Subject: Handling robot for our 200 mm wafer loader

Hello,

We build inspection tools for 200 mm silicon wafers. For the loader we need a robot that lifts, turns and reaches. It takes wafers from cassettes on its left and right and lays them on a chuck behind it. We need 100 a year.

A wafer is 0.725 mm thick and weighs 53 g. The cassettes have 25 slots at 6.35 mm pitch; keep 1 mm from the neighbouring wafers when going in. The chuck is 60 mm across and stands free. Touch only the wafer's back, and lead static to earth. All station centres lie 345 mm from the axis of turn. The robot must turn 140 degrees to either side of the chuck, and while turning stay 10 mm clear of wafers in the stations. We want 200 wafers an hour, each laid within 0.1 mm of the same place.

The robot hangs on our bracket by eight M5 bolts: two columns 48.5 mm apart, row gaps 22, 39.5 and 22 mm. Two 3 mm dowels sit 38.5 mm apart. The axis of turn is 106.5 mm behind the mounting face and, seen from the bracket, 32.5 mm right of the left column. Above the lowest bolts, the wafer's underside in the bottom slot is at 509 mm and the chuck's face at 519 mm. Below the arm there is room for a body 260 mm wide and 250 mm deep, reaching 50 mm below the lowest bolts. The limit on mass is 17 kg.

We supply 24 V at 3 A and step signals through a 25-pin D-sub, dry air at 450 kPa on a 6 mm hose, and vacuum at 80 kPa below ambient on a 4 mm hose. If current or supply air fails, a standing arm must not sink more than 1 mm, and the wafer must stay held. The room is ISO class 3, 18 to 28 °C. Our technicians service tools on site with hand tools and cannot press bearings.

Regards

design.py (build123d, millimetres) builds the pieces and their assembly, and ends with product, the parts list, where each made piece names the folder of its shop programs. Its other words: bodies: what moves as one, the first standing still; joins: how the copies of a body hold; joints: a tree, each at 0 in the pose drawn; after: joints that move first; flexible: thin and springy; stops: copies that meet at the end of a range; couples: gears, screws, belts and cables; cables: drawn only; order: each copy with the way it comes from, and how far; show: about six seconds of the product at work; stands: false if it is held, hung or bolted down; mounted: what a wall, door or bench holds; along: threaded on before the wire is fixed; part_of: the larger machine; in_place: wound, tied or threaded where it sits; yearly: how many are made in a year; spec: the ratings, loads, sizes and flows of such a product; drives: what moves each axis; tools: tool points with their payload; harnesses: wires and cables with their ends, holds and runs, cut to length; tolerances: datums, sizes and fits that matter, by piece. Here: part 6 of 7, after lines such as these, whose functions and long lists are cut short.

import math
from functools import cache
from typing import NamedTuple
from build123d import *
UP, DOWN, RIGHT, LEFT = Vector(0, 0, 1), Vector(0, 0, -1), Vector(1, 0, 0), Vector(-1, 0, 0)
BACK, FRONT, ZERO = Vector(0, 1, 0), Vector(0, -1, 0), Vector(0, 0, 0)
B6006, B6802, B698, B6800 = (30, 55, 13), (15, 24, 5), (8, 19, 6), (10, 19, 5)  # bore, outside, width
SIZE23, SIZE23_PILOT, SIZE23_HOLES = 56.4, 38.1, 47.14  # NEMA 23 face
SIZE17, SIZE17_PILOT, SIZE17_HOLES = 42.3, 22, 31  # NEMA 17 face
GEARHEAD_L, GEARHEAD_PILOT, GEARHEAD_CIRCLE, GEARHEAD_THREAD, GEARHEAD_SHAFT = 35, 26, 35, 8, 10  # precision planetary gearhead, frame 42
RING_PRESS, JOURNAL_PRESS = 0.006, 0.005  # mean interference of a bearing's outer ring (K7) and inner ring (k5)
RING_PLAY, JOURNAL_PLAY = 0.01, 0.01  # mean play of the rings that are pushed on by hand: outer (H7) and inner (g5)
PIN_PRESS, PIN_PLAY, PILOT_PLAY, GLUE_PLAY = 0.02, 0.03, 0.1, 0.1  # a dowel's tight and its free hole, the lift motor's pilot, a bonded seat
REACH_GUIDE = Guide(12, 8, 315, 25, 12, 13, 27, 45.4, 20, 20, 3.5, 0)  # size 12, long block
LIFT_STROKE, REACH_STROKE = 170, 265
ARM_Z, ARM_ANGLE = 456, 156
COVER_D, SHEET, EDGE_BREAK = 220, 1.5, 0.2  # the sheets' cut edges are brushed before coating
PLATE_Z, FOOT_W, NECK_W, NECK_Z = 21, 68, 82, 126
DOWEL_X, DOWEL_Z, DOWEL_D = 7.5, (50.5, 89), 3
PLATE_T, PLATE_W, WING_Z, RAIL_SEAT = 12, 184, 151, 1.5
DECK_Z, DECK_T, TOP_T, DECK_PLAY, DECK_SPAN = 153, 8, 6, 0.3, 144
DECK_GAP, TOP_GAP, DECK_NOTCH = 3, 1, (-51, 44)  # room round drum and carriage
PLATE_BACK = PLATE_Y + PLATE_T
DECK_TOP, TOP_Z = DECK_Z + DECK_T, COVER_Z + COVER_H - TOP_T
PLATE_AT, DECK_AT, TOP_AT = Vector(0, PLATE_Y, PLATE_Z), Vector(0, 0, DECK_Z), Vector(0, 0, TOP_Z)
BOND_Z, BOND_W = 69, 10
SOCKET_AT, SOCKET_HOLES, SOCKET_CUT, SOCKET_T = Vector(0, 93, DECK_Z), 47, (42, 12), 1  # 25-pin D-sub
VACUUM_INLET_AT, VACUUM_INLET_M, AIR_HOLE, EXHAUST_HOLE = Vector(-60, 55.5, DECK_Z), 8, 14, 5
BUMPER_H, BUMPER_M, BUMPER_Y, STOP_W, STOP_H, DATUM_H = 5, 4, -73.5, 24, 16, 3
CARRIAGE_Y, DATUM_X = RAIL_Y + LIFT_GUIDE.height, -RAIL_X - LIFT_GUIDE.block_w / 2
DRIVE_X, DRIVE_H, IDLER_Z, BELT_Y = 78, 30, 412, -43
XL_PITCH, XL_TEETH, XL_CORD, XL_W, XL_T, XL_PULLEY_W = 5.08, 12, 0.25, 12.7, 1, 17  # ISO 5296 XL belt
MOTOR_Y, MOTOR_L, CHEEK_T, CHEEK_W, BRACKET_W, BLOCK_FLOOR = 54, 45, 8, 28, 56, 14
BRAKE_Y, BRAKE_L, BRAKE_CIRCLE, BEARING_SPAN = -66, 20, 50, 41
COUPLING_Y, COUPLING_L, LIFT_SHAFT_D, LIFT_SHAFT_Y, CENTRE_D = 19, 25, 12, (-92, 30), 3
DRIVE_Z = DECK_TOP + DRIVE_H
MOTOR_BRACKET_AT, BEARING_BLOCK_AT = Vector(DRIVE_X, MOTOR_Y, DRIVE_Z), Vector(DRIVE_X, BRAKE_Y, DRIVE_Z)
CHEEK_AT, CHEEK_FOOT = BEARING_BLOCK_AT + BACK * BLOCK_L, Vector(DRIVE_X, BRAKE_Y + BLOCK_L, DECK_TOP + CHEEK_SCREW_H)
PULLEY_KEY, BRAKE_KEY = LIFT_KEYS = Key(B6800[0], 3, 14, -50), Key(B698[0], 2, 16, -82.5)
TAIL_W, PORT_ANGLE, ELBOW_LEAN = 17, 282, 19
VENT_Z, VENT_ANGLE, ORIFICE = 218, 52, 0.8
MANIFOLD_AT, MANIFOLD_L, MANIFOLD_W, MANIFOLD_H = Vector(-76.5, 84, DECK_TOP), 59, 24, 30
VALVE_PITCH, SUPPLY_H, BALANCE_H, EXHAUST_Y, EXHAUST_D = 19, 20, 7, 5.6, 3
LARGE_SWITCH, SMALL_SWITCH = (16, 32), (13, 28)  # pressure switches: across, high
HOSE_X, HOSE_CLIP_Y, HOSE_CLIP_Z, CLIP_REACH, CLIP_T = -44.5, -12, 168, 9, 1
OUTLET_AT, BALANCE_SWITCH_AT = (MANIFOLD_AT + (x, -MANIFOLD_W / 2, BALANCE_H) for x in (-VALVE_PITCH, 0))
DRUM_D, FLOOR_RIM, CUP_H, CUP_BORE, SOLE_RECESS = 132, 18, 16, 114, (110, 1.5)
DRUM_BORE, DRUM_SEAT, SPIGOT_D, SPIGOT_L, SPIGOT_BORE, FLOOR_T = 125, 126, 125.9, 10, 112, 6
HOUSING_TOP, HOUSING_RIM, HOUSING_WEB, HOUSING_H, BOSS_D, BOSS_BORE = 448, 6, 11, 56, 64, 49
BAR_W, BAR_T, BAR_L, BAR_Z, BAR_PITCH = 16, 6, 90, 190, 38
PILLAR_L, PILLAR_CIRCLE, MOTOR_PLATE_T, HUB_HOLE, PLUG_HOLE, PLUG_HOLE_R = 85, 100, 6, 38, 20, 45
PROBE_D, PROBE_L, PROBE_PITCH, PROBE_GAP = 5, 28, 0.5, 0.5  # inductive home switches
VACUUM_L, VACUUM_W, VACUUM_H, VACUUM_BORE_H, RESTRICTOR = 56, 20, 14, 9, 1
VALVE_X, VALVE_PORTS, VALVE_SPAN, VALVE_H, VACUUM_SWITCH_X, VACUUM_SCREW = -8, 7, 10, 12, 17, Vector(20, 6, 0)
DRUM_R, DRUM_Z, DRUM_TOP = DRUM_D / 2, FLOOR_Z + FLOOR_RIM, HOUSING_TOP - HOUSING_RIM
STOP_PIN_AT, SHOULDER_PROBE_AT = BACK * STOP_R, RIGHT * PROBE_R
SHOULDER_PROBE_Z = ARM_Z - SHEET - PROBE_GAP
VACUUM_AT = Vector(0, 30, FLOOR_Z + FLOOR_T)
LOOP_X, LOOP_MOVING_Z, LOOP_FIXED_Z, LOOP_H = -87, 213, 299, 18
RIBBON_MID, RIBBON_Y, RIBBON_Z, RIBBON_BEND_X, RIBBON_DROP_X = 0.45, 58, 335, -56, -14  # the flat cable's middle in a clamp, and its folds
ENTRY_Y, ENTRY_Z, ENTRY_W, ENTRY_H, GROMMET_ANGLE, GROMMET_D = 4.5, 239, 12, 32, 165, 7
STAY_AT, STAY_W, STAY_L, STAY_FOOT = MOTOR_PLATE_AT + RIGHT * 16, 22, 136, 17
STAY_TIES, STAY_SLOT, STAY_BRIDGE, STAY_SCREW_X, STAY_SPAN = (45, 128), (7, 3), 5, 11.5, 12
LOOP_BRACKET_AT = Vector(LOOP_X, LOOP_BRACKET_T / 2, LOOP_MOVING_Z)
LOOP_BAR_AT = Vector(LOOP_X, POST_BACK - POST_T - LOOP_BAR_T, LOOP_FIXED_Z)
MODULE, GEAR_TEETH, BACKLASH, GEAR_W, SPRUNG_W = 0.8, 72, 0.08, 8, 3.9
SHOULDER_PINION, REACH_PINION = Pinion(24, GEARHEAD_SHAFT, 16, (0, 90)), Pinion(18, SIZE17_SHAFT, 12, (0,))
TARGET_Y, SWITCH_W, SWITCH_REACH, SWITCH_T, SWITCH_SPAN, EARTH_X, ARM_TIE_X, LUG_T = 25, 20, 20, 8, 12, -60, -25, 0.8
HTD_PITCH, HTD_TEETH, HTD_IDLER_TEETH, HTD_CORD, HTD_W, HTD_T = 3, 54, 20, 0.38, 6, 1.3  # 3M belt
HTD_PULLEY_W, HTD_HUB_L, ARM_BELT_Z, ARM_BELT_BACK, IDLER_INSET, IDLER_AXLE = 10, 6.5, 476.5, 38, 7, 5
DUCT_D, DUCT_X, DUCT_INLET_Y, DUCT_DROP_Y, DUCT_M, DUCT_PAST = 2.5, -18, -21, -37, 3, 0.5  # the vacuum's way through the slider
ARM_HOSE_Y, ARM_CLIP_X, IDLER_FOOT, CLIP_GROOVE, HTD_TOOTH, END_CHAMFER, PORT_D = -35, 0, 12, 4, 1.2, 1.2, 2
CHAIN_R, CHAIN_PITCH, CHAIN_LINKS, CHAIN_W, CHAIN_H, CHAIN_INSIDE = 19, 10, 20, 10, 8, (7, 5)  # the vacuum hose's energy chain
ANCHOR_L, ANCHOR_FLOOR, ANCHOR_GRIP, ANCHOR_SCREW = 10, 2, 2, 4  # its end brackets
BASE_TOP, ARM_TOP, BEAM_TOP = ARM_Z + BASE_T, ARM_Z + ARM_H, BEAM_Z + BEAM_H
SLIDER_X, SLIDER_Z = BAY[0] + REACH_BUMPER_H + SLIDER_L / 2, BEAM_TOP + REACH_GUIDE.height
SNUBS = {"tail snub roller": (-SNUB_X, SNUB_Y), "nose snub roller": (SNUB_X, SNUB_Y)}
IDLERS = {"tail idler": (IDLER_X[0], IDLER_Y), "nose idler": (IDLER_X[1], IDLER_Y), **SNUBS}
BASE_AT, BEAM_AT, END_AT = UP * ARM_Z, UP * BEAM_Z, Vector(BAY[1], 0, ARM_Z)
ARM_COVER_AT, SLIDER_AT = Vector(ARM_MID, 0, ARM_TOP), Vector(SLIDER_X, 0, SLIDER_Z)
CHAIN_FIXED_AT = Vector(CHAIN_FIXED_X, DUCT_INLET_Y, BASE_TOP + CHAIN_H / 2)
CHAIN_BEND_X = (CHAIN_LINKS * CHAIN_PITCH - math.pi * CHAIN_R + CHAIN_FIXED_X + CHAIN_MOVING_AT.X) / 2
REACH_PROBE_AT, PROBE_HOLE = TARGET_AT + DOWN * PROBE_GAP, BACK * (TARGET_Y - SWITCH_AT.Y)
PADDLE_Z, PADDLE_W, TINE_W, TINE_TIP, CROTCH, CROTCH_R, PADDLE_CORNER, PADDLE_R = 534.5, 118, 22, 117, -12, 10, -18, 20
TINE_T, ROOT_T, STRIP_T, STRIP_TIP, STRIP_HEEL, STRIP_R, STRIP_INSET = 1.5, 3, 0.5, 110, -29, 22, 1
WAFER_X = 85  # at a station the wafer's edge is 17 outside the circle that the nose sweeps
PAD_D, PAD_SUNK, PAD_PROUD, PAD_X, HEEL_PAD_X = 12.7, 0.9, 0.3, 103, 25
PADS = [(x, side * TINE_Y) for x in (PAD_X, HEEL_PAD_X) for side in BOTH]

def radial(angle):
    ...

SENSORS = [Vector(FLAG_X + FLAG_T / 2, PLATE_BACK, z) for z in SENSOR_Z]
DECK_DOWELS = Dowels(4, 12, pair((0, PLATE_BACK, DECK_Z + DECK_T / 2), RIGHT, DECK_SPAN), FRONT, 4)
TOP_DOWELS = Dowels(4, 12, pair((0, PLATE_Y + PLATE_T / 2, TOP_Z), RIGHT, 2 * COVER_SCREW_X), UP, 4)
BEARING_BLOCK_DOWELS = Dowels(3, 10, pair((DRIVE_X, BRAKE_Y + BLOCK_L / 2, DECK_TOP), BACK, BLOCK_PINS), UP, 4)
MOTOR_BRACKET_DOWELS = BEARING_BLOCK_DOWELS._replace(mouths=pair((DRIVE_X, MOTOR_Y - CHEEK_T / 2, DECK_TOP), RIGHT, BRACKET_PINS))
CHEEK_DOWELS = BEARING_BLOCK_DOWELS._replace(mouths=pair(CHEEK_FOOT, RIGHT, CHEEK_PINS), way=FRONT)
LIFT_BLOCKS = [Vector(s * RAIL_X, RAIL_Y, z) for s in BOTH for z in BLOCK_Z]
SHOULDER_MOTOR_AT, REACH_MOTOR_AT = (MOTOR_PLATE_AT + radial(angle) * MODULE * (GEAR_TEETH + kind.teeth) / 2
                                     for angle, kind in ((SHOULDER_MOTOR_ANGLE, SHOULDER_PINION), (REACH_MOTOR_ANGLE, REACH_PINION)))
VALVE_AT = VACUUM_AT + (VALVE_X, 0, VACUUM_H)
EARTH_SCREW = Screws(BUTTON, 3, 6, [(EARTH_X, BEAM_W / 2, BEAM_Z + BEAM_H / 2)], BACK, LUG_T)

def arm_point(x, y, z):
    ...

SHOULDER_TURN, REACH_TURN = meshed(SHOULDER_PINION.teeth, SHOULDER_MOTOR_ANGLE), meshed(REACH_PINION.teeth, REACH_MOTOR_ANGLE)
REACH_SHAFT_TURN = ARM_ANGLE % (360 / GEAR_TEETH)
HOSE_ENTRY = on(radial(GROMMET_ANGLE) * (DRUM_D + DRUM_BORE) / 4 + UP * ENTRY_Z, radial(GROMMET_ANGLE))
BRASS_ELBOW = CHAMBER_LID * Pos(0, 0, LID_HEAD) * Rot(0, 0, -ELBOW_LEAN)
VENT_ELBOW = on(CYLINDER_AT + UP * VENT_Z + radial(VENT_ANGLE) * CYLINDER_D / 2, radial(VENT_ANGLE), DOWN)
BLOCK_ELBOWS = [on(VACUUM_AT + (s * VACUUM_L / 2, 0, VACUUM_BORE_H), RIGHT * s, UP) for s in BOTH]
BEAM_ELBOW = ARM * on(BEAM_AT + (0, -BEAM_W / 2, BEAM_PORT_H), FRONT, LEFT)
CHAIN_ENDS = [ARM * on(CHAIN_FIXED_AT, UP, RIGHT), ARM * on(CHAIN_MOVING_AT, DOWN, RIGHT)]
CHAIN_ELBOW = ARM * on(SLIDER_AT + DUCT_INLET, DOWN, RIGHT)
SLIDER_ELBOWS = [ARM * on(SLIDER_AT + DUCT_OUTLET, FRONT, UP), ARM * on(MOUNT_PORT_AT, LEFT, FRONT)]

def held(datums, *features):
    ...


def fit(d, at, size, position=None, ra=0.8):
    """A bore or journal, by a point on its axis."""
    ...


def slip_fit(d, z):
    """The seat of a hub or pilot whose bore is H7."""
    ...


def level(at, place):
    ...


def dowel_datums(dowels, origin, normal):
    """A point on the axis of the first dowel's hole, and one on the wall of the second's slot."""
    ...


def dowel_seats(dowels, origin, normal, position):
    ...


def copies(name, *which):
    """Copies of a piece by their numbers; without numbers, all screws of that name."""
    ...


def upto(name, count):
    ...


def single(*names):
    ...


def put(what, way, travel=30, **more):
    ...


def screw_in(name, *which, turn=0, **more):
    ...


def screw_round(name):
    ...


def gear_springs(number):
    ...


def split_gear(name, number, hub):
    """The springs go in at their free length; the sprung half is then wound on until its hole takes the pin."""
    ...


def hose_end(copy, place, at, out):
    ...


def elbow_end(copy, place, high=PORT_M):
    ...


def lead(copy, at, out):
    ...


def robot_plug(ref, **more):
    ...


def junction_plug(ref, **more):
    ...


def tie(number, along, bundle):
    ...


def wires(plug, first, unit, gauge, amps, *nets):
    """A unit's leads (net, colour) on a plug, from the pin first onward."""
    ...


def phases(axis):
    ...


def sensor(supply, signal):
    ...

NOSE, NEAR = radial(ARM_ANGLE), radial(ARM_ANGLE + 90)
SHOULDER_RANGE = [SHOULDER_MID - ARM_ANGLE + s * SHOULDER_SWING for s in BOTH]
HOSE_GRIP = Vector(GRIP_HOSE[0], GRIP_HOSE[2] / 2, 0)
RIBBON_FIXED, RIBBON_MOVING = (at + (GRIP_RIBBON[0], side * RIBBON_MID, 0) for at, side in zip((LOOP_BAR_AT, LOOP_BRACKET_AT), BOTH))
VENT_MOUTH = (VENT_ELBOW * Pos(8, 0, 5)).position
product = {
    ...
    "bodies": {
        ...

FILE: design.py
        "arm": [*single("Arm base", "Shoulder shaft", "Shoulder gear", "Gear set screw", "Shoulder nut", "Shoulder spacer", "Beam barb", "Arm belt",
                        "Rail beam", "Reach rail", "Arm hose clip", "Arm cover", "Arm side cover", "Home vane", "Switch bracket", "Reach home switch"),
                "Stop pin-2", "Riser fitting-2", "Switch nut-2", "Tie mount-7", *single("Reach wave spring", "Energy chain", "Chain bracket", "Fixed bracket screw"),
                *single("Sprung gear", "Gear circlip", "Index pin"), *gear_springs(1), *upto("Idler post", len(IDLERS)), *upto("Idler clip", len(IDLERS)),
                *[copy for name in ("Shoulder bearing inner", "Reach bearing outer", "End block", "Reach bumper", "Arm idler race", "Snub roller race")
                  for copy in upto(name, 2)],
                *[copy for name in ("Flange screw", "End block screw", "Idler post screw", "Beam screw", "Reach rail screw", "Arm clip screw",
                                    "Arm cover screw", "Side cover screw", "Vane screw", "Switch bracket screw", "Earth screw", "Arm tie screw") for copy in copies(name)]],
        "reach shaft": [*single("Reach shaft", "Reach gear", "Reach nut", "Reach spacer", "Pipe bush", "Arm pulley"), *upto("Reach bearing inner", 2),
                        "Gear set screw-2", "Hub set screw-3", "Sprung gear-2", "Gear circlip-2", "Index pin-2", *gear_springs(2)],
        "tail idler": ["Arm idler-1"],
        "nose idler": ["Arm idler-2"],
        "tail snub roller": ["Snub roller-1"],
        "nose snub roller": ["Snub roller-2"],
        "paddle": [*single("Paddle", "Groove strip", "Paddle mount", "Slider", "Reach block", "Mount seal", "Belt hanger", "Arm belt clamp"),
                   *upto("Vacuum pad", len(PADS)), *upto("Slider fitting", 2), *upto("Levelling screw", 2), "Slider plug-1", "Gallery plug-2", "Index pin-3",
                   "Slider inlet-1", "Chain bracket-2", "Moving bracket screw-1",
                   *[copy for name in ("Slider screw", "Hanger screw", "Arm clamp screw", "Mount screw", "Paddle screw") for copy in copies(name)]],
    },
    "joins": [
        ["Coupling-1", "Lift shaft-1", "clamp"], ["Coupling-1", "Lift motor shaft-1", "clamp"],
        # The inner rings of shoulder and reach are clamped between collar, spacer and nut; the lower outer rings slide
        ["Shoulder bearing outer-2", "Drive housing-1", "press"], ["Reach bearing outer-2", "Shoulder shaft-1", "press"],
        ["Brake bearing outer-1", "Bearing block-1", "press"], *[[f"{name} bearing inner-1", "Lift shaft-1", "press"] for name in ("Brake", "Lift")],
        *[[pin, "Bottom deck-1", "press"] for pin in copies("Frame dowel", 1, 2)], *[[pin, "Mounting plate-1", "press"] for pin in copies("Frame dowel", 3, 4)],
        *[[pin, "Bottom deck-1", "press"] for pin in upto("Drive dowel", 4)], *[[pin, "Bearing cheek-1", "press"] for pin in copies("Drive dowel", 5, 6)],
        ["Index pin-3", "Slider-1", "press"],
        ["Stop pin-1", "Drive housing-1", "press"], ["Stop pin-2", "Arm base-1", "press"], ["Stop buffer-1", "Stop pin-1", "glue"],
        ["Index pin-1", "Shoulder gear-1", "press"], ["Index pin-2", "Reach gear-1", "press"], ["Pipe bush-1", "Reach shaft-1", "press"],
        ["Guard tube-1", "Tube holder-1", "press"], ["Groove strip-1", "Paddle-1", "glue"],
        *[[copy, "Paddle-1", "glue"] for copy in upto("Vacuum pad", len(PADS))], *[[copy, "Rear post-1", "glue"] for copy in upto("Gap pad", 3)],
    ],
    "joints": [
        {"name": "lift", "type": "slide", "on": "frame", "moves": "carriage", "at": LIFT_BLOCKS[0], "axis": UP, "range": [0, LIFT_STROKE]},
        {"name": "shoulder", "type": "hinge", "on": "carriage", "moves": "arm", "at": UP * HOUSING_TOP, "axis": UP, "range": SHOULDER_RANGE},
        {"name": "reach", "type": "slide", "on": "arm", "moves": "paddle", "at": arm_point(*SLIDER_AT), "axis": NOSE, "range": [0, REACH_STROKE]},
        {"name": "lift shaft", "type": "hinge", "on": "frame", "moves": "lift shaft", "at": [DRIVE_X, BELT_Y, DRIVE_Z], "axis": BACK},
        {"name": "lift idler", "type": "hinge", "on": "frame", "moves": "lift idler", "at": [DRIVE_X, BELT_Y, IDLER_Z], "axis": BACK},
        {"name": "shoulder pinion", "type": "hinge", "on": "carriage", "moves": "shoulder pinion", "at": SHOULDER_MOTOR_AT, "axis": UP},
        {"name": "reach pinion", "type": "hinge", "on": "carriage", "moves": "reach pinion", "at": REACH_MOTOR_AT, "axis": UP},
        # The reach shaft is borne in the shoulder shaft, and its motor turns it with the shoulder to keep the paddle still
        {"name": "reach shaft", "type": "hinge", "on": "carriage", "moves": "reach shaft", "at": UP * ARM_Z, "axis": UP},
        *[{"name": name, "type": "hinge", "on": "arm", "moves": name, "at": arm_point(x, y, ARM_BELT_Z), "axis": UP} for name, (x, y) in IDLERS.items()],
    ],
    "stops": [  # the shoulder's pin meets its buffer 4 degrees past each end of the range
        {"joint": "lift", "at": 0, "between": ["Carriage-1", "Lift bumper-1"]},
        {"joint": "lift", "at": LIFT_STROKE, "between": ["Yoke-1", "Lift bumper-2"]},
        {"joint": "reach", "at": 0, "between": ["Slider-1", "Reach bumper-1"]},
        {"joint": "reach", "at": REACH_STROKE, "between": ["Slider-1", "Reach bumper-2"]},
    ],
    "couples": [
        {"follows": "lift shaft", "drive": "lift", "ratio": 360 / (XL_PITCH * XL_TEETH), "between": ["Lift pulley-1", "Lift belt clamp-1"], "belt": "Lift belt-1"},
        {"follows": "lift idler", "drive": "lift shaft", "between": ["Lift idler-1", "Lift pulley-1"], "belt": "Lift belt-1"},
        {"follows": "shoulder pinion", "drive": "shoulder", "ratio": -GEAR_TEETH / SHOULDER_PINION.teeth, "between": ["Shoulder pinion-1", "Shoulder gear-1"]},
        # The clamp grips the straight run and the pulley drives the return run: seen from above, it turns clockwise as the paddle runs out
        {"follows": "reach shaft", "drive": "reach", "ratio": -360 / (HTD_PITCH * HTD_TEETH), "between": ["Arm pulley-1", "Arm belt clamp-1"], "belt": "Arm belt-1"},
        {"follows": "tail idler", "drive": "reach shaft", "between": ["Arm idler-1", "Arm pulley-1"], "belt": "Arm belt-1"},
        {"follows": "nose idler", "drive": "reach shaft", "between": ["Arm idler-2", "Arm pulley-1"], "belt": "Arm belt-1"},
        *[{"follows": name, "drive": "reach shaft", "between": [roller, "Arm pulley-1"], "belt": "Arm belt-1", "crossed": True}
          for name, roller in zip(SNUBS, upto("Snub roller", 2))],
        {"follows": "reach pinion", "drive": "reach shaft", "ratio": -GEAR_TEETH / REACH_PINION.teeth, "between": ["Reach pinion-1", "Reach gear-1"]},
    ],
    "drives": [  # the lift motor runs at 0.8 of its rated current, the others at 0.7; the brake holds 134 N, 1.7 times the travelling weight
        {"joint": "lift", "by": ["Lift motor case-1", "Lift motor shaft-1"], "rated": 35, "peak": 44, "speed": 150, "brake": True},
        # The cylinder only balances, at 271 kPa; its peak is the relief setting of 284, and the motor does the speeding up
        {"joint": "lift", "by": ["Cylinder body-1", "Cylinder rod-1"], "rated": 77, "peak": 80, "speed": 150},
        {"joint": "shoulder", "by": ["Shoulder motor case-1", "Shoulder motor shaft-1"], "rated": 2, "peak": 3, "speed": 180, "brake": False},
        {"joint": "reach", "by": ["Reach motor case-1", "Reach motor shaft-1"], "rated": 25, "peak": 40, "speed": 350, "brake": False, "with": "shoulder"},
    ],
    "tools": [{"on": "Paddle-1", "at": arm_point(WAFER_X, 0, PADDLE_Z + TINE_T + PAD_PROUD), "payload_kg": 0.1}],
    # Supply: 24 V, 3 A from the tool's connector to the robot board, which drives the lift motor (1.6 A) and reads the home
    # and down sensors. The brake (0.3 A) is fed through the low-air and balance switches in series, so it sets when the
    # supply or the cylinder's own line loses pressure. A 16-way flat cable in the loop reaches the junction board: shoulder
    # and reach motors (0.7 A each), vacuum valve, vacuum switch and both home switches.
    # The reach's switch sees the slider over the last 2 mm at any shoulder angle. The tool allows a swing, or more lift than
    # the set-down, only while it does. Homing: the paddle runs back to that switch, then the lift rises to its own.
    # The shoulder turns clockwise, seen from above, if its switch sees the vane and the other way if not, as far as the vane's edge.
    # The stop button and the door interlocks are the tool's, and cut the 24 V. The valve vents only while it is powered,
    # so the wafer stays gripped.
    # Static: pads, conductive glue, paddle, mount, slider, guide, rail beam, earth wire, core 16 of the flat cable, rear post,
    # deck, plate, bonding clamp. The joint faces and screw seats on that way are masked in coating.
    "harnesses": [
        {"name": "Balance air", "after": "Plate clip screw-1",
         "ends": {"manifold": hose_end("Air fitting-2", Pos(OUTLET_AT), FRONT * 16, FRONT), "cylinder": hose_end("Brass elbow-1", BRASS_ELBOW, (9, 0, 9), RIGHT)},
         "holds": {"deck": {"by": "Hose clip-1", "at": [OUTLET_AT.X, HOSE_CLIP_Y, DECK_TOP + 3 + CLIP_T], "along": FRONT},
                   "plate": {"by": "Hose clip-2", "at": [HOSE_X, PLATE_BACK + 3 + CLIP_T, HOSE_CLIP_Z], "along": DOWN}},
         "runs": [["manifold", 69, "deck", 142, [-96, -60, 176], [-72, -87, 196], "plate", 136, [-47, -88, 124], [-55, -87, 74], "cylinder"]],
         "cables": [{"kind": "PU hose 6x4 grey", "d": 6, "from": "manifold", "to": "cylinder"}]},
        {"name": "Cylinder vent", "after": "Plate clip screw-1",
         "ends": {"cylinder": elbow_end("Elbow fitting-1", VENT_ELBOW), "exhaust": {"by": "open", "at": [VENT_MOUTH.X, VENT_MOUTH.Y, 55.5], "out": UP}},
         "runs": [["cylinder", 153, "exhaust"]],
         "cables": [{"kind": "PU hose 4x2.5 white", "d": 4, "from": "cylinder", "to": "exhaust"}]},
        {"name": "Vacuum supply", "after": "Beam screw-1",
         "ends": {"inlet": hose_end("Vacuum inlet-1", Pos(VACUUM_INLET_AT), UP * (DECK_T + 8), UP), "valve": elbow_end("Elbow fitting-2", BLOCK_ELBOWS[0])},
         "holds": {"clip": {"by": "Vacuum clip-1", "at": [VACUUM_INLET_AT.X, LOOP_BAR_AT.Y - 2 - CLIP_T, LOOP_FIXED_Z], "along": UP},
                   "fixed": {"by": "Cable clamp-1", "at": LOOP_BAR_AT + (HOSE_GRIP.X, -HOSE_GRIP.Y, 0), "along": DOWN, "after": "Cable clamp-1"},
                   "moving": {"by": "Cable clamp-2", "at": LOOP_BRACKET_AT + HOSE_GRIP, "along": UP, "after": "Cable clamp-2"},
                   "entry": {"by": "Hose grommet-1", "at": HOSE_ENTRY.position, "along": -radial(GROMMET_ANGLE)}, "wall": tie(6, RIGHT, 4)},
         "runs": [["inlet", 130, "clip", 80, [-79, 53, 328], "fixed", 180, [-98, 31, 179], "moving", 52, [-90, 8, 239], "entry",
                   95, [-32, 30, 226], "wall", 145, [22, 38, 203], [-8, 22, 196], "valve"]],  # the last turn lets the drum's floor down
         "cables": [{"kind": "PU hose 4x2.5 blue", "d": 4, "from": "inlet", "to": "valve"}]},
        {"name": "Arm vacuum", "after": "Slider screw-1",
         "ends": {"beam": elbow_end("Riser fitting-2", BEAM_ELBOW),
                  "slider": {**elbow_end("Slider inlet-1", CHAIN_ELBOW, CHAIN_H / 2), "after": "Slider inlet-1"}},  # pushed on at the bench
         "holds": {"clip": {"by": "Arm hose clip-1", "at": arm_point(ARM_CLIP_X, ARM_HOSE_Y, BASE_TOP + 1.5 + CLIP_T), "along": NOSE},
                   "fixed": {"by": "Chain bracket-1", "at": (CHAIN_ENDS[0] * Pos(ANCHOR_GRIP / 2 - ANCHOR_L, 0)).position, "along": NOSE}},
         "runs": [["beam", 70, arm_point(-28, -26, 480), "clip", 39, "fixed"],
                  {"via": ["fixed", 220, arm_point(CHAIN_BEND_X + CHAIN_R, DUCT_INLET_Y, CHAIN_FIXED_AT.Z + CHAIN_R), "slider"], "chain": True}],
         "cables": [{"kind": "PU hose 3x2 blue", "d": 3, "from": "beam", "to": "slider"}]},
        {"name": "Wrist vacuum", "after": "Mount screw-1",  # bridges the levelling joint
         "ends": {"slider": elbow_end("Slider fitting-1", SLIDER_ELBOWS[0], DUCT_M), "mount": elbow_end("Slider fitting-2", SLIDER_ELBOWS[1], DUCT_M)},
         "runs": [["slider", 59, "mount"]],
         "cables": [{"kind": "PU hose 3x2 blue", "d": 3, "from": "slider", "to": "mount"}]},
        {"name": "Tool ribbon", "after": "Post screw-1",  # its cores are crimped into the connector on the bench
         "ends": {"socket": {**lead("Tool connector-1", SOCKET_AT + UP * DECK_T, UP), "row": RIGHT}, "board": robot_plug("J1", exit=DOWN)},
         "runs": [["socket", 52, "board"]],
         "cables": [{"kind": "ribbon 25-way", "from": "socket", "to": "board", "amps": 0.75}]},
        {"name": "Lift", "after": "Post screw-1",
         "ends": {"home": lead("Home sensor-1", SENSORS[0] + (4, 5, -3.2), DOWN), "down": lead("Down sensor-1", SENSORS[1] + (4, 5, 3.2), UP),
                  "brake": lead("Brake case-1", BEARING_BLOCK_AT + (0, -14, BRACKET_W / 2), UP),
                  "motor": lead("Lift motor case-1", MOTOR_BRACKET_AT + (0, MOTOR_L - 8, SIZE23 / 2), UP),
                  "power": robot_plug("J2"), "release": robot_plug("J3"), "signals": robot_plug("J4")},
         "holds": {"high": tie(1, DOWN, 2.2), "low": tie(2, DOWN, 3), "block": tie(3, BACK, 4), "bracket": tie(4, BACK, 4),
                   "fork": {"at": [68, 96, 258], "along": LEFT}},
         "runs": [["home", 55, [70, -89, 392], "high", 135, "low", 39, "block", 114, "bracket", 70, "fork"], ["down", 65, [72, -89, 276], "low"],
                  ["brake", 33, "block"], ["motor", 43, "fork"],
                  *[{"via": ["fork", length, *way, plug], "dressed": True} for plug, length, way in (  # bent over close behind the plugs, clear of the cover
                      ("power", 36, [[56, 99, 253], [42, 100, 250]]), ("release", 36, [[56, 99, 262], [42, 100, 268]]),
                      ("signals", 58, [[58, 95, 266], [54, 98, 290], [42, 100, 295]]))]],
         "wires": [*wires("power", 1, "motor", "AWG22", 2, *phases("LIFT")),
                   *wires("release", 1, "brake", "AWG24", 0.3, ("AIR_OK", "red"), ("BRAKE", "black")),
                   *wires("signals", 1, "home", "AWG26", 0.02, *sensor("+5V", "LIFT_HOME")),
                   *wires("signals", 4, "down", "AWG26", 0.02, *sensor("+5V", "LIFT_DOWN"))]},
        {"name": "Low air", "after": "Post screw-1",
         "ends": {"supply": lead("Low air switch-1", MANIFOLD_AT + (VALVE_PITCH, 0, MANIFOLD_H + LARGE_SWITCH[1]), UP),
                  "balance": lead("Balance switch-1", BALANCE_SWITCH_AT + FRONT * SMALL_SWITCH[1], FRONT), "board": robot_plug("J5")},
         "holds": {"high": {"tie": "Low air switch-1", "at": MANIFOLD_AT + (VALVE_PITCH, -LARGE_SWITCH[0] / 2 - 1.2, MANIFOLD_H + 20), "along": UP},
                   "fork": {"at": [-56, 84, 242], "along": UP}},
         "runs": [["balance", 92, [-76, 40, 180], [-68, 66, 190], "high", 39, "fork", 33, "board"], ["supply", 20, "fork"]],
         "wires": [["+24V_AUX", "board.1", "supply.1", "AWG24 red", 0.3], ["SUPPLY_OK", "supply.2", "balance.1", "AWG24 grey", 0.3],
                   ["AIR_OK", "balance.2", "board.2", "AWG24 white", 0.3]]},
        {"name": "Flex cable", "after": "Beam screw-1",
         "ends": {"robot": robot_plug("J6", exit=LEFT), "junction": junction_plug("J1", exit=BACK)},
         "holds": {"fixed": {"by": "Cable clamp-1", "at": RIBBON_FIXED, "along": DOWN, "row": RIGHT, "after": "Cable clamp-1"},
                   "moving": {"by": "Cable clamp-2", "at": RIBBON_MOVING, "along": UP, "row": RIGHT, "after": "Cable clamp-2"}},
         "runs": [{"via": ["robot", 108, [RIBBON_BEND_X, 87, RIBBON_Z], *[[x, RIBBON_Y, RIBBON_Z] for x in (RIBBON_BEND_X, RIBBON_FIXED.X)], "fixed"],
                   "dressed": True},
                  ["fixed", 185, [RIBBON_FIXED.X, 31, 179], "moving"],
                  {"via": ["moving", 247, *[[x, ENTRY_Y, ENTRY_Z] for x in (RIBBON_MOVING.X, RIBBON_DROP_X)],
                           *[[RIBBON_DROP_X, y, z] for y, z in ((ENTRY_Y, 211), (-25, 186), (10, 156))], "junction"], "dressed": True}],
         "cables": [{"kind": "ribbon 16-way flex", "from": "robot", "to": "junction", "amps": 1}]},
        {"name": "Drum", "after": "Beam screw-1",
         "ends": {"shoulder": lead("Shoulder motor case-1", SHOULDER_MOTOR_AT + (SIZE17 / 2, 0, -GEARHEAD_L - 28), RIGHT),
                  "reach": lead("Reach motor case-1", REACH_MOTOR_AT + (SIZE17 / 2, 0, -34), RIGHT),
                  "shoulder home": lead("Shoulder home switch-1", SHOULDER_PROBE_AT + UP * (SHOULDER_PROBE_Z - PROBE_L), DOWN),
                  "motors": junction_plug("J2"), "switch": junction_plug("J3")},
         "holds": {"fork": {"at": [12, -30, 258], "along": DOWN}, "bar": tie(5, DOWN, 5),
                   "stay": {"tie": "Cable stay-1", "at": STAY_AT + (SHEET + 1.5, 0, -STAY_TIES[0]), "along": DOWN}},
         "runs": [["shoulder", 90, "fork", 60, "bar", 130, [-20, -42, 181], "motors"], ["reach", 65, "fork"],
                  ["shoulder home", 141, [PLUG_HOLE_R, 0, 340], "stay", 66, [26, -14, 279], "fork"], ["bar", 130, [32, -38, 176], "switch"]],
         "wires": [*wires("motors", 1, "shoulder", "AWG26", 1, *phases("SHOULDER")), *wires("motors", 5, "reach", "AWG26", 1, *phases("REACH")),
                   *wires("switch", 1, "shoulder home", "AWG26", 0.02, *sensor("+24V_AUX", "SHOULDER_HOME"))]},
        # Hose and wires to the arm twist along the shoulder axis. They are fitted straight in the middle of the swing.
        {"name": "Arm riser", "after": "Beam screw-1",
         "ends": {"reach home": lead("Reach home switch-1", arm_point(*REACH_PROBE_AT + DOWN * PROBE_L), DOWN),
                  "earth": {"on": "Earth screw-1", "by": "ring M3", "at": arm_point(*EARTH_SCREW.mouths[0]), "out": NOSE, "row": NEAR},
                  "barb": {**hose_end("Beam barb-1", Pos(BEAM_AT), ZERO, DOWN), "after": "Beam barb-1"},
                  "valve": elbow_end("Riser fitting-1", BLOCK_ELBOWS[1]), "board": junction_plug("J5", fitted_in_place=True)},
         "holds": {"beam": tie(7, NOSE, 2), "neck": {"at": BEAM_AT + DOWN * 15, "along": DOWN, "body": "arm"},
                   "foot": {"tie": "Cable stay-1", "at": STAY_AT + (-2.2, 0, -STAY_TIES[1]), "along": DOWN}},
         "runs": [{"via": ["reach home", 69, *[arm_point(x, TARGET_Y, z) for x, z in ((SLIDER_X + 3, 474), (-70, 474), (-55, 487))], "beam"], "dressed": True},
                  ["beam", 55, arm_point(0, 9, 486), "neck", 252, "foot", 140, [42, -10, 190], "board"], ["earth", 26, "beam"],
                  ["barb", 15, "neck"], ["foot", 146, [45, 8, 185], "valve"]],
         "wires": [*wires("board", 1, "reach home", "AWG28 flex", 0.02, *sensor("+24V_AUX", "REACH_HOME")),
                   ["EARTH", "board.5", "earth.1", "AWG28 flex green-yellow"]],
         "cables": [{"kind": "PU hose 3x2 blue", "d": 3, "from": "valve", "to": "barb"}]},
        {"name": "Grip", "after": "Junction screw-1",
         "ends": {"valve": lead("Vacuum valve-1", VALVE_AT + (-3, 0, VALVE_H + 22), RIGHT),
                  "switch": lead("Vacuum switch-1", VACUUM_AT + (VACUUM_SWITCH_X, 0, VACUUM_H + 28), UP), "board": junction_plug("J4")},
         "runs": [["valve", 66, "board"], ["switch", 60, "board"]],
         "wires": [*wires("board", 1, "valve", "AWG26", 0.05, ("+24V_AUX", "red"), ("VALVE", "black")),
                   *wires("board", 3, "switch", "AWG26", 0.01, ("WAFER", "white"), ("GND", "blue"))]},
    ],
    "order": [
        {"put": ["Mounting plate-1"]}, put(copies("Frame dowel", 3, 4), UP),
        put(["Lift rail-1", *copies("Lift block", 1, 2)], BACK), put(["Lift rail-2", *copies("Lift block", 3, 4)], BACK),
        screw_in("Lift rail screw", 2, 4, 5, 6, 7, 8, 10, 12, 13, 14, 15, 16),
        screw_in("Lift rail screw", 1, 3, 9, 11, aside={copy: UP * 26 for copy in upto("Lift block", 4)}),
        put("Stop block-1", BACK), screw_in("Stop block screw"), put("Lift bumper-1", UP, 10),
        put("Carriage-1", BACK), screw_in("Carriage screw"),
        {"group": "lift shaft", "steps": [
            {"put": ["Lift shaft-1"]}, put(single("Lift bearing inner", "Lift bearing outer"), FRONT, 70),
            put("Pulley key-1", RIGHT, 10), put("Lift pulley-1", FRONT, 60), put("Hub set screw-1", RIGHT, 15)]},
        {"group": "lift drive", "steps": [
            {"put": ["Bearing block-1"]}, put(single("Brake bearing inner", "Brake bearing outer"), FRONT), put("@lift shaft", BACK, 70),
            put("Brake key-1", RIGHT, 10), put(single("Brake case", "Brake hub"), FRONT), screw_in("Brake screw"), put("Hub set screw-2", RIGHT, 15)]},
        {"group": "air unit", "steps": [
            {"put": ["Air manifold-1"]}, put("Gauge plug-1", LEFT), put("Gallery plug-1", RIGHT), put("Balance switch-1", FRONT),
            put("Pressure regulator-1", UP), put("Descent regulator-1", UP, 70), put("Low air switch-1", UP, 60),
            put("Air fitting-1", DOWN), put("Air fitting-2", FRONT)]},
        {"group": "deck", "steps": [
            {"put": ["Bottom deck-1"]}, put(copies("Frame dowel", 1, 2), FRONT), put(upto("Drive dowel", 4), UP),
            put("@lift drive", UP), screw_in("Bearing block screw"), put("Motor bracket-1", UP, 70), screw_in("Motor bracket screw"),
            put("Vacuum inlet-1", DOWN), put("@air unit", UP), screw_in("Manifold screw"), put("Tool connector-1", DOWN), put(upto("Jack post", 2), DOWN)]},
        put("@deck", BACK, 50), screw_in("Deck screw"),
        put("Cylinder bracket-1", BACK), screw_in("Cylinder bracket screw"),
        put(single("Cylinder body", "Cylinder rod"), DOWN, 110), put("Nose nut-1", UP), put("Rod nut-1", UP), put("Rod sleeve-1", UP),
        put("Air chamber-1", radial(PORT_ANGLE), 10), put("Chamber lid-1", radial(PORT_ANGLE), 10),
        put("Brass elbow-1", radial(PORT_ANGLE), 10), put("Elbow fitting-1", radial(VENT_ANGLE), 10),
        put("Hose clip-1", UP), screw_in("Deck clip screw"), put("Hose clip-2", BACK, 5), screw_in("Plate clip screw"),
        put(single("Home sensor", "Down sensor"), BACK), screw_in("Sensor screw"),
        put(upto("Tie mount", 2), BACK), screw_in("Plate tie screw"), put(copies("Tie mount", 3, 4), UP), screw_in("Drive tie screw"),
        {"group": "yoke", "steps": [
            {"put": ["Yoke-1"]}, put("Belt post-1", DOWN), screw_in("Belt post screw"), put("Double flag-1", RIGHT), screw_in("Flag screw")]},
        put("@yoke", UP, 230), screw_in("Yoke screw"), put("Rod sleeve-2", UP), put("Rod nut-2", UP),
        put("Idler bracket-1", BACK), screw_in("Idler bracket screw"), put(single("Lift idler", "Lift idler race"), BACK),
        put("Idler washer-1", BACK), screw_in("Lift idler screw"),
        {"put": ["Lift belt-1"], "in_place": "threaded"},  # over the shaft's free end
        {"group": "cheek", "steps": [{"put": ["Bearing cheek-1"]}, put(copies("Drive dowel", 5, 6), FRONT)]},
        {"put": ["@cheek"], "path": [BACK * 68, RIGHT * 50]}, screw_in("Cheek screw"),
        put("Coupling-1", BACK, 100), put(single("Lift motor case", "Lift motor shaft"), BACK, 80), screw_in("Lift motor screw"),
        {"put": ["Lift belt clamp-1"], "path": [RIGHT * 4, UP * 10, BACK * 40]}, screw_in("Lift clamp screw"),
        {"group": "drum", "steps": [{"put": ["Drum-1"]}, put("Loop bracket-1", LEFT), screw_in("Loop bracket screw"),
                                    put("Hose grommet-1", radial(GROMMET_ANGLE), 10), put("Tie mount-6", FRONT), screw_in("Hose tie screw")]},
        {"group": "drum bar", "steps": [{"put": ["Drum bar-1"]}, put("Tie mount-5", BACK), screw_in("Drum tie screw")]},
        put("@drum", UP, 320), put("@drum bar", UP, 320), {"put": copies("Drum screw"), "path": [BACK * 50, UP * 320]},
        {"group": "motors", "steps": [
            {"put": ["Motor plate-1"]}, put("Cable stay-1", DOWN), screw_in("Stay screw"),
            put(single("Shoulder motor case", "Shoulder motor shaft"), DOWN), screw_in("Shoulder motor screw"),
            put(single("Reach motor case", "Reach motor shaft"), DOWN), screw_in("Reach motor screw"),
            put(single("Shoulder pinion", "Reach pinion"), UP), put("Pinion set screw-1", radial(SHOULDER_TURN), 5), put("Pinion set screw-2", radial(REACH_TURN), 5),
            put("Pinion set screw-3", radial(SHOULDER_TURN + SHOULDER_PINION.set_screws[1]), 5)]},
        split_gear("Shoulder gear", 1, UP), split_gear("Reach gear", 2, DOWN),
        {"group": "guard tube", "steps": [{"put": ["Tube holder-1"]}, put("Guard tube-1", UP)]},
        {"group": "shoulder shaft", "steps": [{"put": ["Shoulder shaft-1"]}, put(["Reach bearing inner-2", "Reach bearing outer-2"], UP)]},
        {"group": "reach shaft", "steps": [{"put": ["Reach shaft-1"]}, put("Pipe bush-1", UP)]},
        {"group": "drive housing", "steps": [
            {"put": ["Drive housing-1"]}, put("Stop pin-1", UP), put("Stop buffer-1", UP), put("Shoulder home switch-1", DOWN), put("Switch nut-1", DOWN),
            put(["Shoulder bearing inner-2", "Shoulder bearing outer-2"], UP), put("@shoulder shaft", UP, 90),
            put("Shoulder spacer-1", DOWN, 70), put("Shoulder wave spring-1", DOWN, 45), put(single("Shoulder bearing inner", "Shoulder bearing outer"), DOWN, 45),
            put("Shoulder nut-1", DOWN), put("@shoulder gear", DOWN), put("Gear set screw-1", NOSE, 20),
            put("@reach shaft", UP, 125), put("Reach spacer-1", DOWN, 120), put("Reach wave spring-1", DOWN, 40),
            put(single("Reach bearing inner", "Reach bearing outer"), DOWN, 40),
            put("@reach gear", DOWN), put("Reach nut-1", DOWN), put("Gear set screw-2", radial(REACH_SHAFT_TURN), 20),
            put(upto("Pillar", 4), DOWN), put("@motors", DOWN, 40), screw_in("Pillar screw"), put("@guard tube", DOWN, 270), screw_in("Tube holder screw")]},
        put("@drive housing", UP, 230), *screw_round("Housing screw"),

        {"group": "rear post", "steps": [
            {"put": ["Rear post-1"]}, put("Loop bar-1", FRONT), screw_in("Loop bar screw"), put("Vacuum clip-1", FRONT), screw_in("Loop clip screw"),
            put(upto("Cover spacer", 4), BACK), put(upto("Robot board spacer", 6), BACK), put(upto("Gap pad", 3), BACK),
            put("Robot board-1", BACK), screw_in("Robot board screw")]},
        put("@rear post", UP, 300), screw_in("Post screw"),
        {"group": "top deck", "steps": [{"put": ["Top deck-1"]}, put("Lift bumper-2", DOWN)]},
        put("@top deck", UP, 70), screw_in("Top screw"), screw_in("Tension screw"),
        {"group": "arm base", "steps": [
            {"put": ["Arm base-1"]}, put("Stop pin-2", DOWN), put(upto("Idler post", len(IDLERS)), UP), screw_in("Idler post screw"),
            *[put([f"{name}-{k}", f"{name} race-{k}"], UP) for name in ("Arm idler", "Snub roller") for k in (1, 2)],
            put(upto("Idler clip", len(IDLERS)), -NEAR, 10), put("End block-1", -NOSE, 40), put("End block-2", NOSE, 40), screw_in("End block screw"),
            put("Arm hose clip-1", UP), screw_in("Arm clip screw"), put("Chain bracket-1", UP), screw_in("Fixed bracket screw"),
            put("Home vane-1", DOWN), screw_in("Vane screw")]},
        put("@arm base", UP, 40), screw_in("Flange screw"), put("Arm pulley-1", UP), put("Hub set screw-3", radial(REACH_SHAFT_TURN), 25),
        {"put": ["Arm belt-1"], "in_place": "threaded"},
        {"group": "slider", "steps": [
            {"put": ["Slider-1"]}, put("Index pin-3", DOWN), put("Slider plug-1", -NEAR), put("Gallery plug-2", UP),
            put("Slider inlet-1", DOWN), put("Slider fitting-1", -NEAR), put("Chain bracket-2", DOWN), screw_in("Moving bracket screw"),
            put("Belt hanger-1", NEAR), screw_in("Hanger screw", turn=ARM_ANGLE)]},
        {"group": "rail beam", "steps": [  # the hose is pushed onto the barb on the bench, and fed down the guard tube with the wires
            {"put": ["Rail beam-1"]}, put("Beam barb-1", DOWN), put("Riser fitting-2", -NEAR),
            put("Switch bracket-1", NEAR), screw_in("Switch bracket screw", turn=ARM_ANGLE), put("Reach home switch-1", DOWN), put("Switch nut-2", UP),
            put("Tie mount-7", NEAR), screw_in("Arm tie screw", turn=ARM_ANGLE), screw_in("Earth screw", turn=ARM_ANGLE)]},
        put("@rail beam", UP, 160), screw_in("Beam screw"), put(single("Reach rail", "Reach block"), UP),
        screw_in("Reach rail screw", *range(3, REACH_GUIDE.holes + 1)), screw_in("Reach rail screw", 1, 2, aside={"Reach block-1": NOSE * 60}),
        put("Reach bumper-2", -NOSE, 10), put("Reach bumper-1", NOSE, 10, aside={"Reach block-1": NOSE * 60}),
        put("Energy chain-1", UP, 60), put("Arm side cover-1", -NEAR), screw_in("Side cover screw", turn=ARM_ANGLE), put("@slider", UP, 60), screw_in("Slider screw"),
        {"put": ["Arm belt clamp-1"], "path": [NEAR * -3, NOSE * 45, UP * 60]}, screw_in("Arm clamp screw", turn=ARM_ANGLE),
        put("Arm cover-1", UP, 70), screw_in("Arm cover screw"),
        {"group": "paddle mount", "steps": [{"put": ["Paddle mount-1"]}, put(upto("Levelling screw", 2), UP), put("Slider fitting-2", -NOSE)]},
        put("@paddle mount", UP), screw_in("Mount screw"), put("Mount seal-1", UP),
        {"group": "paddle", "steps": [  # bonded on a flat plate; the four rims are then lapped together, into one plane within 0.02
            {"put": ["Paddle-1"]}, put("Groove strip-1", DOWN), put(upto("Vacuum pad", len(PADS)), UP)]},
        put("@paddle", UP), screw_in("Paddle screw"),  # the rims are levelled square to the shoulder axis, within 0.05
        put("Cable clamp-1", FRONT, 10), screw_in("Fixed clamp screw"), put("Cable clamp-2", BACK, 10), screw_in("Moving clamp screw"),
        {"group": "drum floor", "steps": [
            {"put": ["Drum floor-1"]}, put("Vacuum block-1", UP), screw_in("Vacuum block screw"),
            put("Elbow fitting-2", LEFT, 5), put("Riser fitting-1", RIGHT, 5), put("Vacuum switch-1", UP), put("Vacuum valve-1", UP), screw_in("Valve screw"),
            put(upto("Junction spacer", 4), UP), put("Junction board-1", UP), screw_in("Junction screw")]},
        put("@drum floor", DOWN, 70), *screw_round("Floor screw"),
        put("Bonding strip-1", LEFT, 10), put("Bonding clamp-1", LEFT, 10), put("Bonding screw-1", LEFT, 12),
        put("Left cover-1", LEFT, 120), put("Right cover-1", RIGHT, 120), screw_in("Cover screw"), screw_in("Rear cover screw"),
    ],
    "tolerances": {
        "Mounting plate": held([(0, 0, BOND_Z), *[(DOWEL_X, 1, z - PLATE_Z) for z in DOWEL_Z]], level((0, PLATE_T - RAIL_SEAT, WING_Z), 0.03),
                               *dowel_seats(DECK_DOWELS, PLATE_AT, UP, 0.05),
                               *[fit(TOP_DOWELS.d - PIN_PRESS, mouth - PLATE_AT + DOWN, "JS7", 0.2, 1.6) for mouth in TOP_DOWELS.mouths]),
        "Bottom deck": held([(DRIVE_X, 0, DECK_T), (DECK_NOTCH[1] + 5, PLATE_BACK, DECK_T / 2)],
                            *[fit(DECK_DOWELS.d - PIN_PRESS, mouth - DECK_AT + BACK, "JS7", 0.2, 1.6) for mouth in DECK_DOWELS.mouths]),
        "Top deck": held([RIGHT * DRIVE_X, (0, DRUM_R + TOP_GAP, TOP_T / 2)], *dowel_seats(TOP_DOWELS, TOP_AT, BACK, 0.05)),
        "Bearing block": held([(0, CHEEK_T, -DRIVE_H), *dowel_datums(BEARING_BLOCK_DOWELS, BEARING_BLOCK_AT, RIGHT)],
                              fit(B698[1] - RING_PRESS, BACK * CHEEK_T / 2, "JS7", 0.03), *dowel_seats(CHEEK_DOWELS, BEARING_BLOCK_AT, UP, 0.03)),
        "Bearing cheek": held([DOWN * CHEEK_W / 2, *[mouth - CHEEK_AT + BACK for mouth in CHEEK_DOWELS.mouths]],
                              fit(B6800[1] + RING_PLAY, BACK * CHEEK_T / 2, "JS7", 0.03)),
        "Motor bracket": held([(0, -1, -DRIVE_H), *dowel_datums(MOTOR_BRACKET_DOWELS, MOTOR_BRACKET_AT, BACK)],
                              fit(SIZE23_PILOT + PILOT_PLAY, FRONT * CHEEK_T / 2, "H8", 0.05, 1.6)),
        "Lift shaft": held([(LIFT_SHAFT_D / 2 - 0.5, 0, BRAKE_Y + BEARING_SPAN - LIFT_SHAFT_Y[0])],
                           *[fit(d + JOURNAL_PRESS, UP * (BRAKE_Y + y - LIFT_SHAFT_Y[0]), "js5", ra=0.4) for d, y in ((B698[0], 1), (B6800[0], BEARING_SPAN - 1))],
                           *[slip_fit(key.shaft, key.y - LIFT_SHAFT_Y[0]) for key in LIFT_KEYS]),
        "Carriage": held([UP, (DATUM_X, -DATUM_H / 2, 1)], fit(DRUM_D, (0, -CARRIAGE_Y, 1), "H9", 0.05, 3.2)),
        "Drum": held([(0, DRUM_R - 1, DRUM_TOP - DRUM_Z), (0, DRUM_SEAT / 2, DRUM_TOP - DRUM_Z - 1)],
                     *[fit(DRUM_SEAT, UP * z, "H8", ra=1.6) for z in (1, DRUM_TOP - DRUM_Z - 1)], fit(DRUM_D, UP * (BAR_Z - DRUM_Z), "h9", 0.05, 1.6)),
        "Drum floor": held([(0, DRUM_R - 1, FLOOR_RIM)], fit(SPIGOT_D, UP * (FLOOR_RIM + 1), "js8", ra=1.6)),
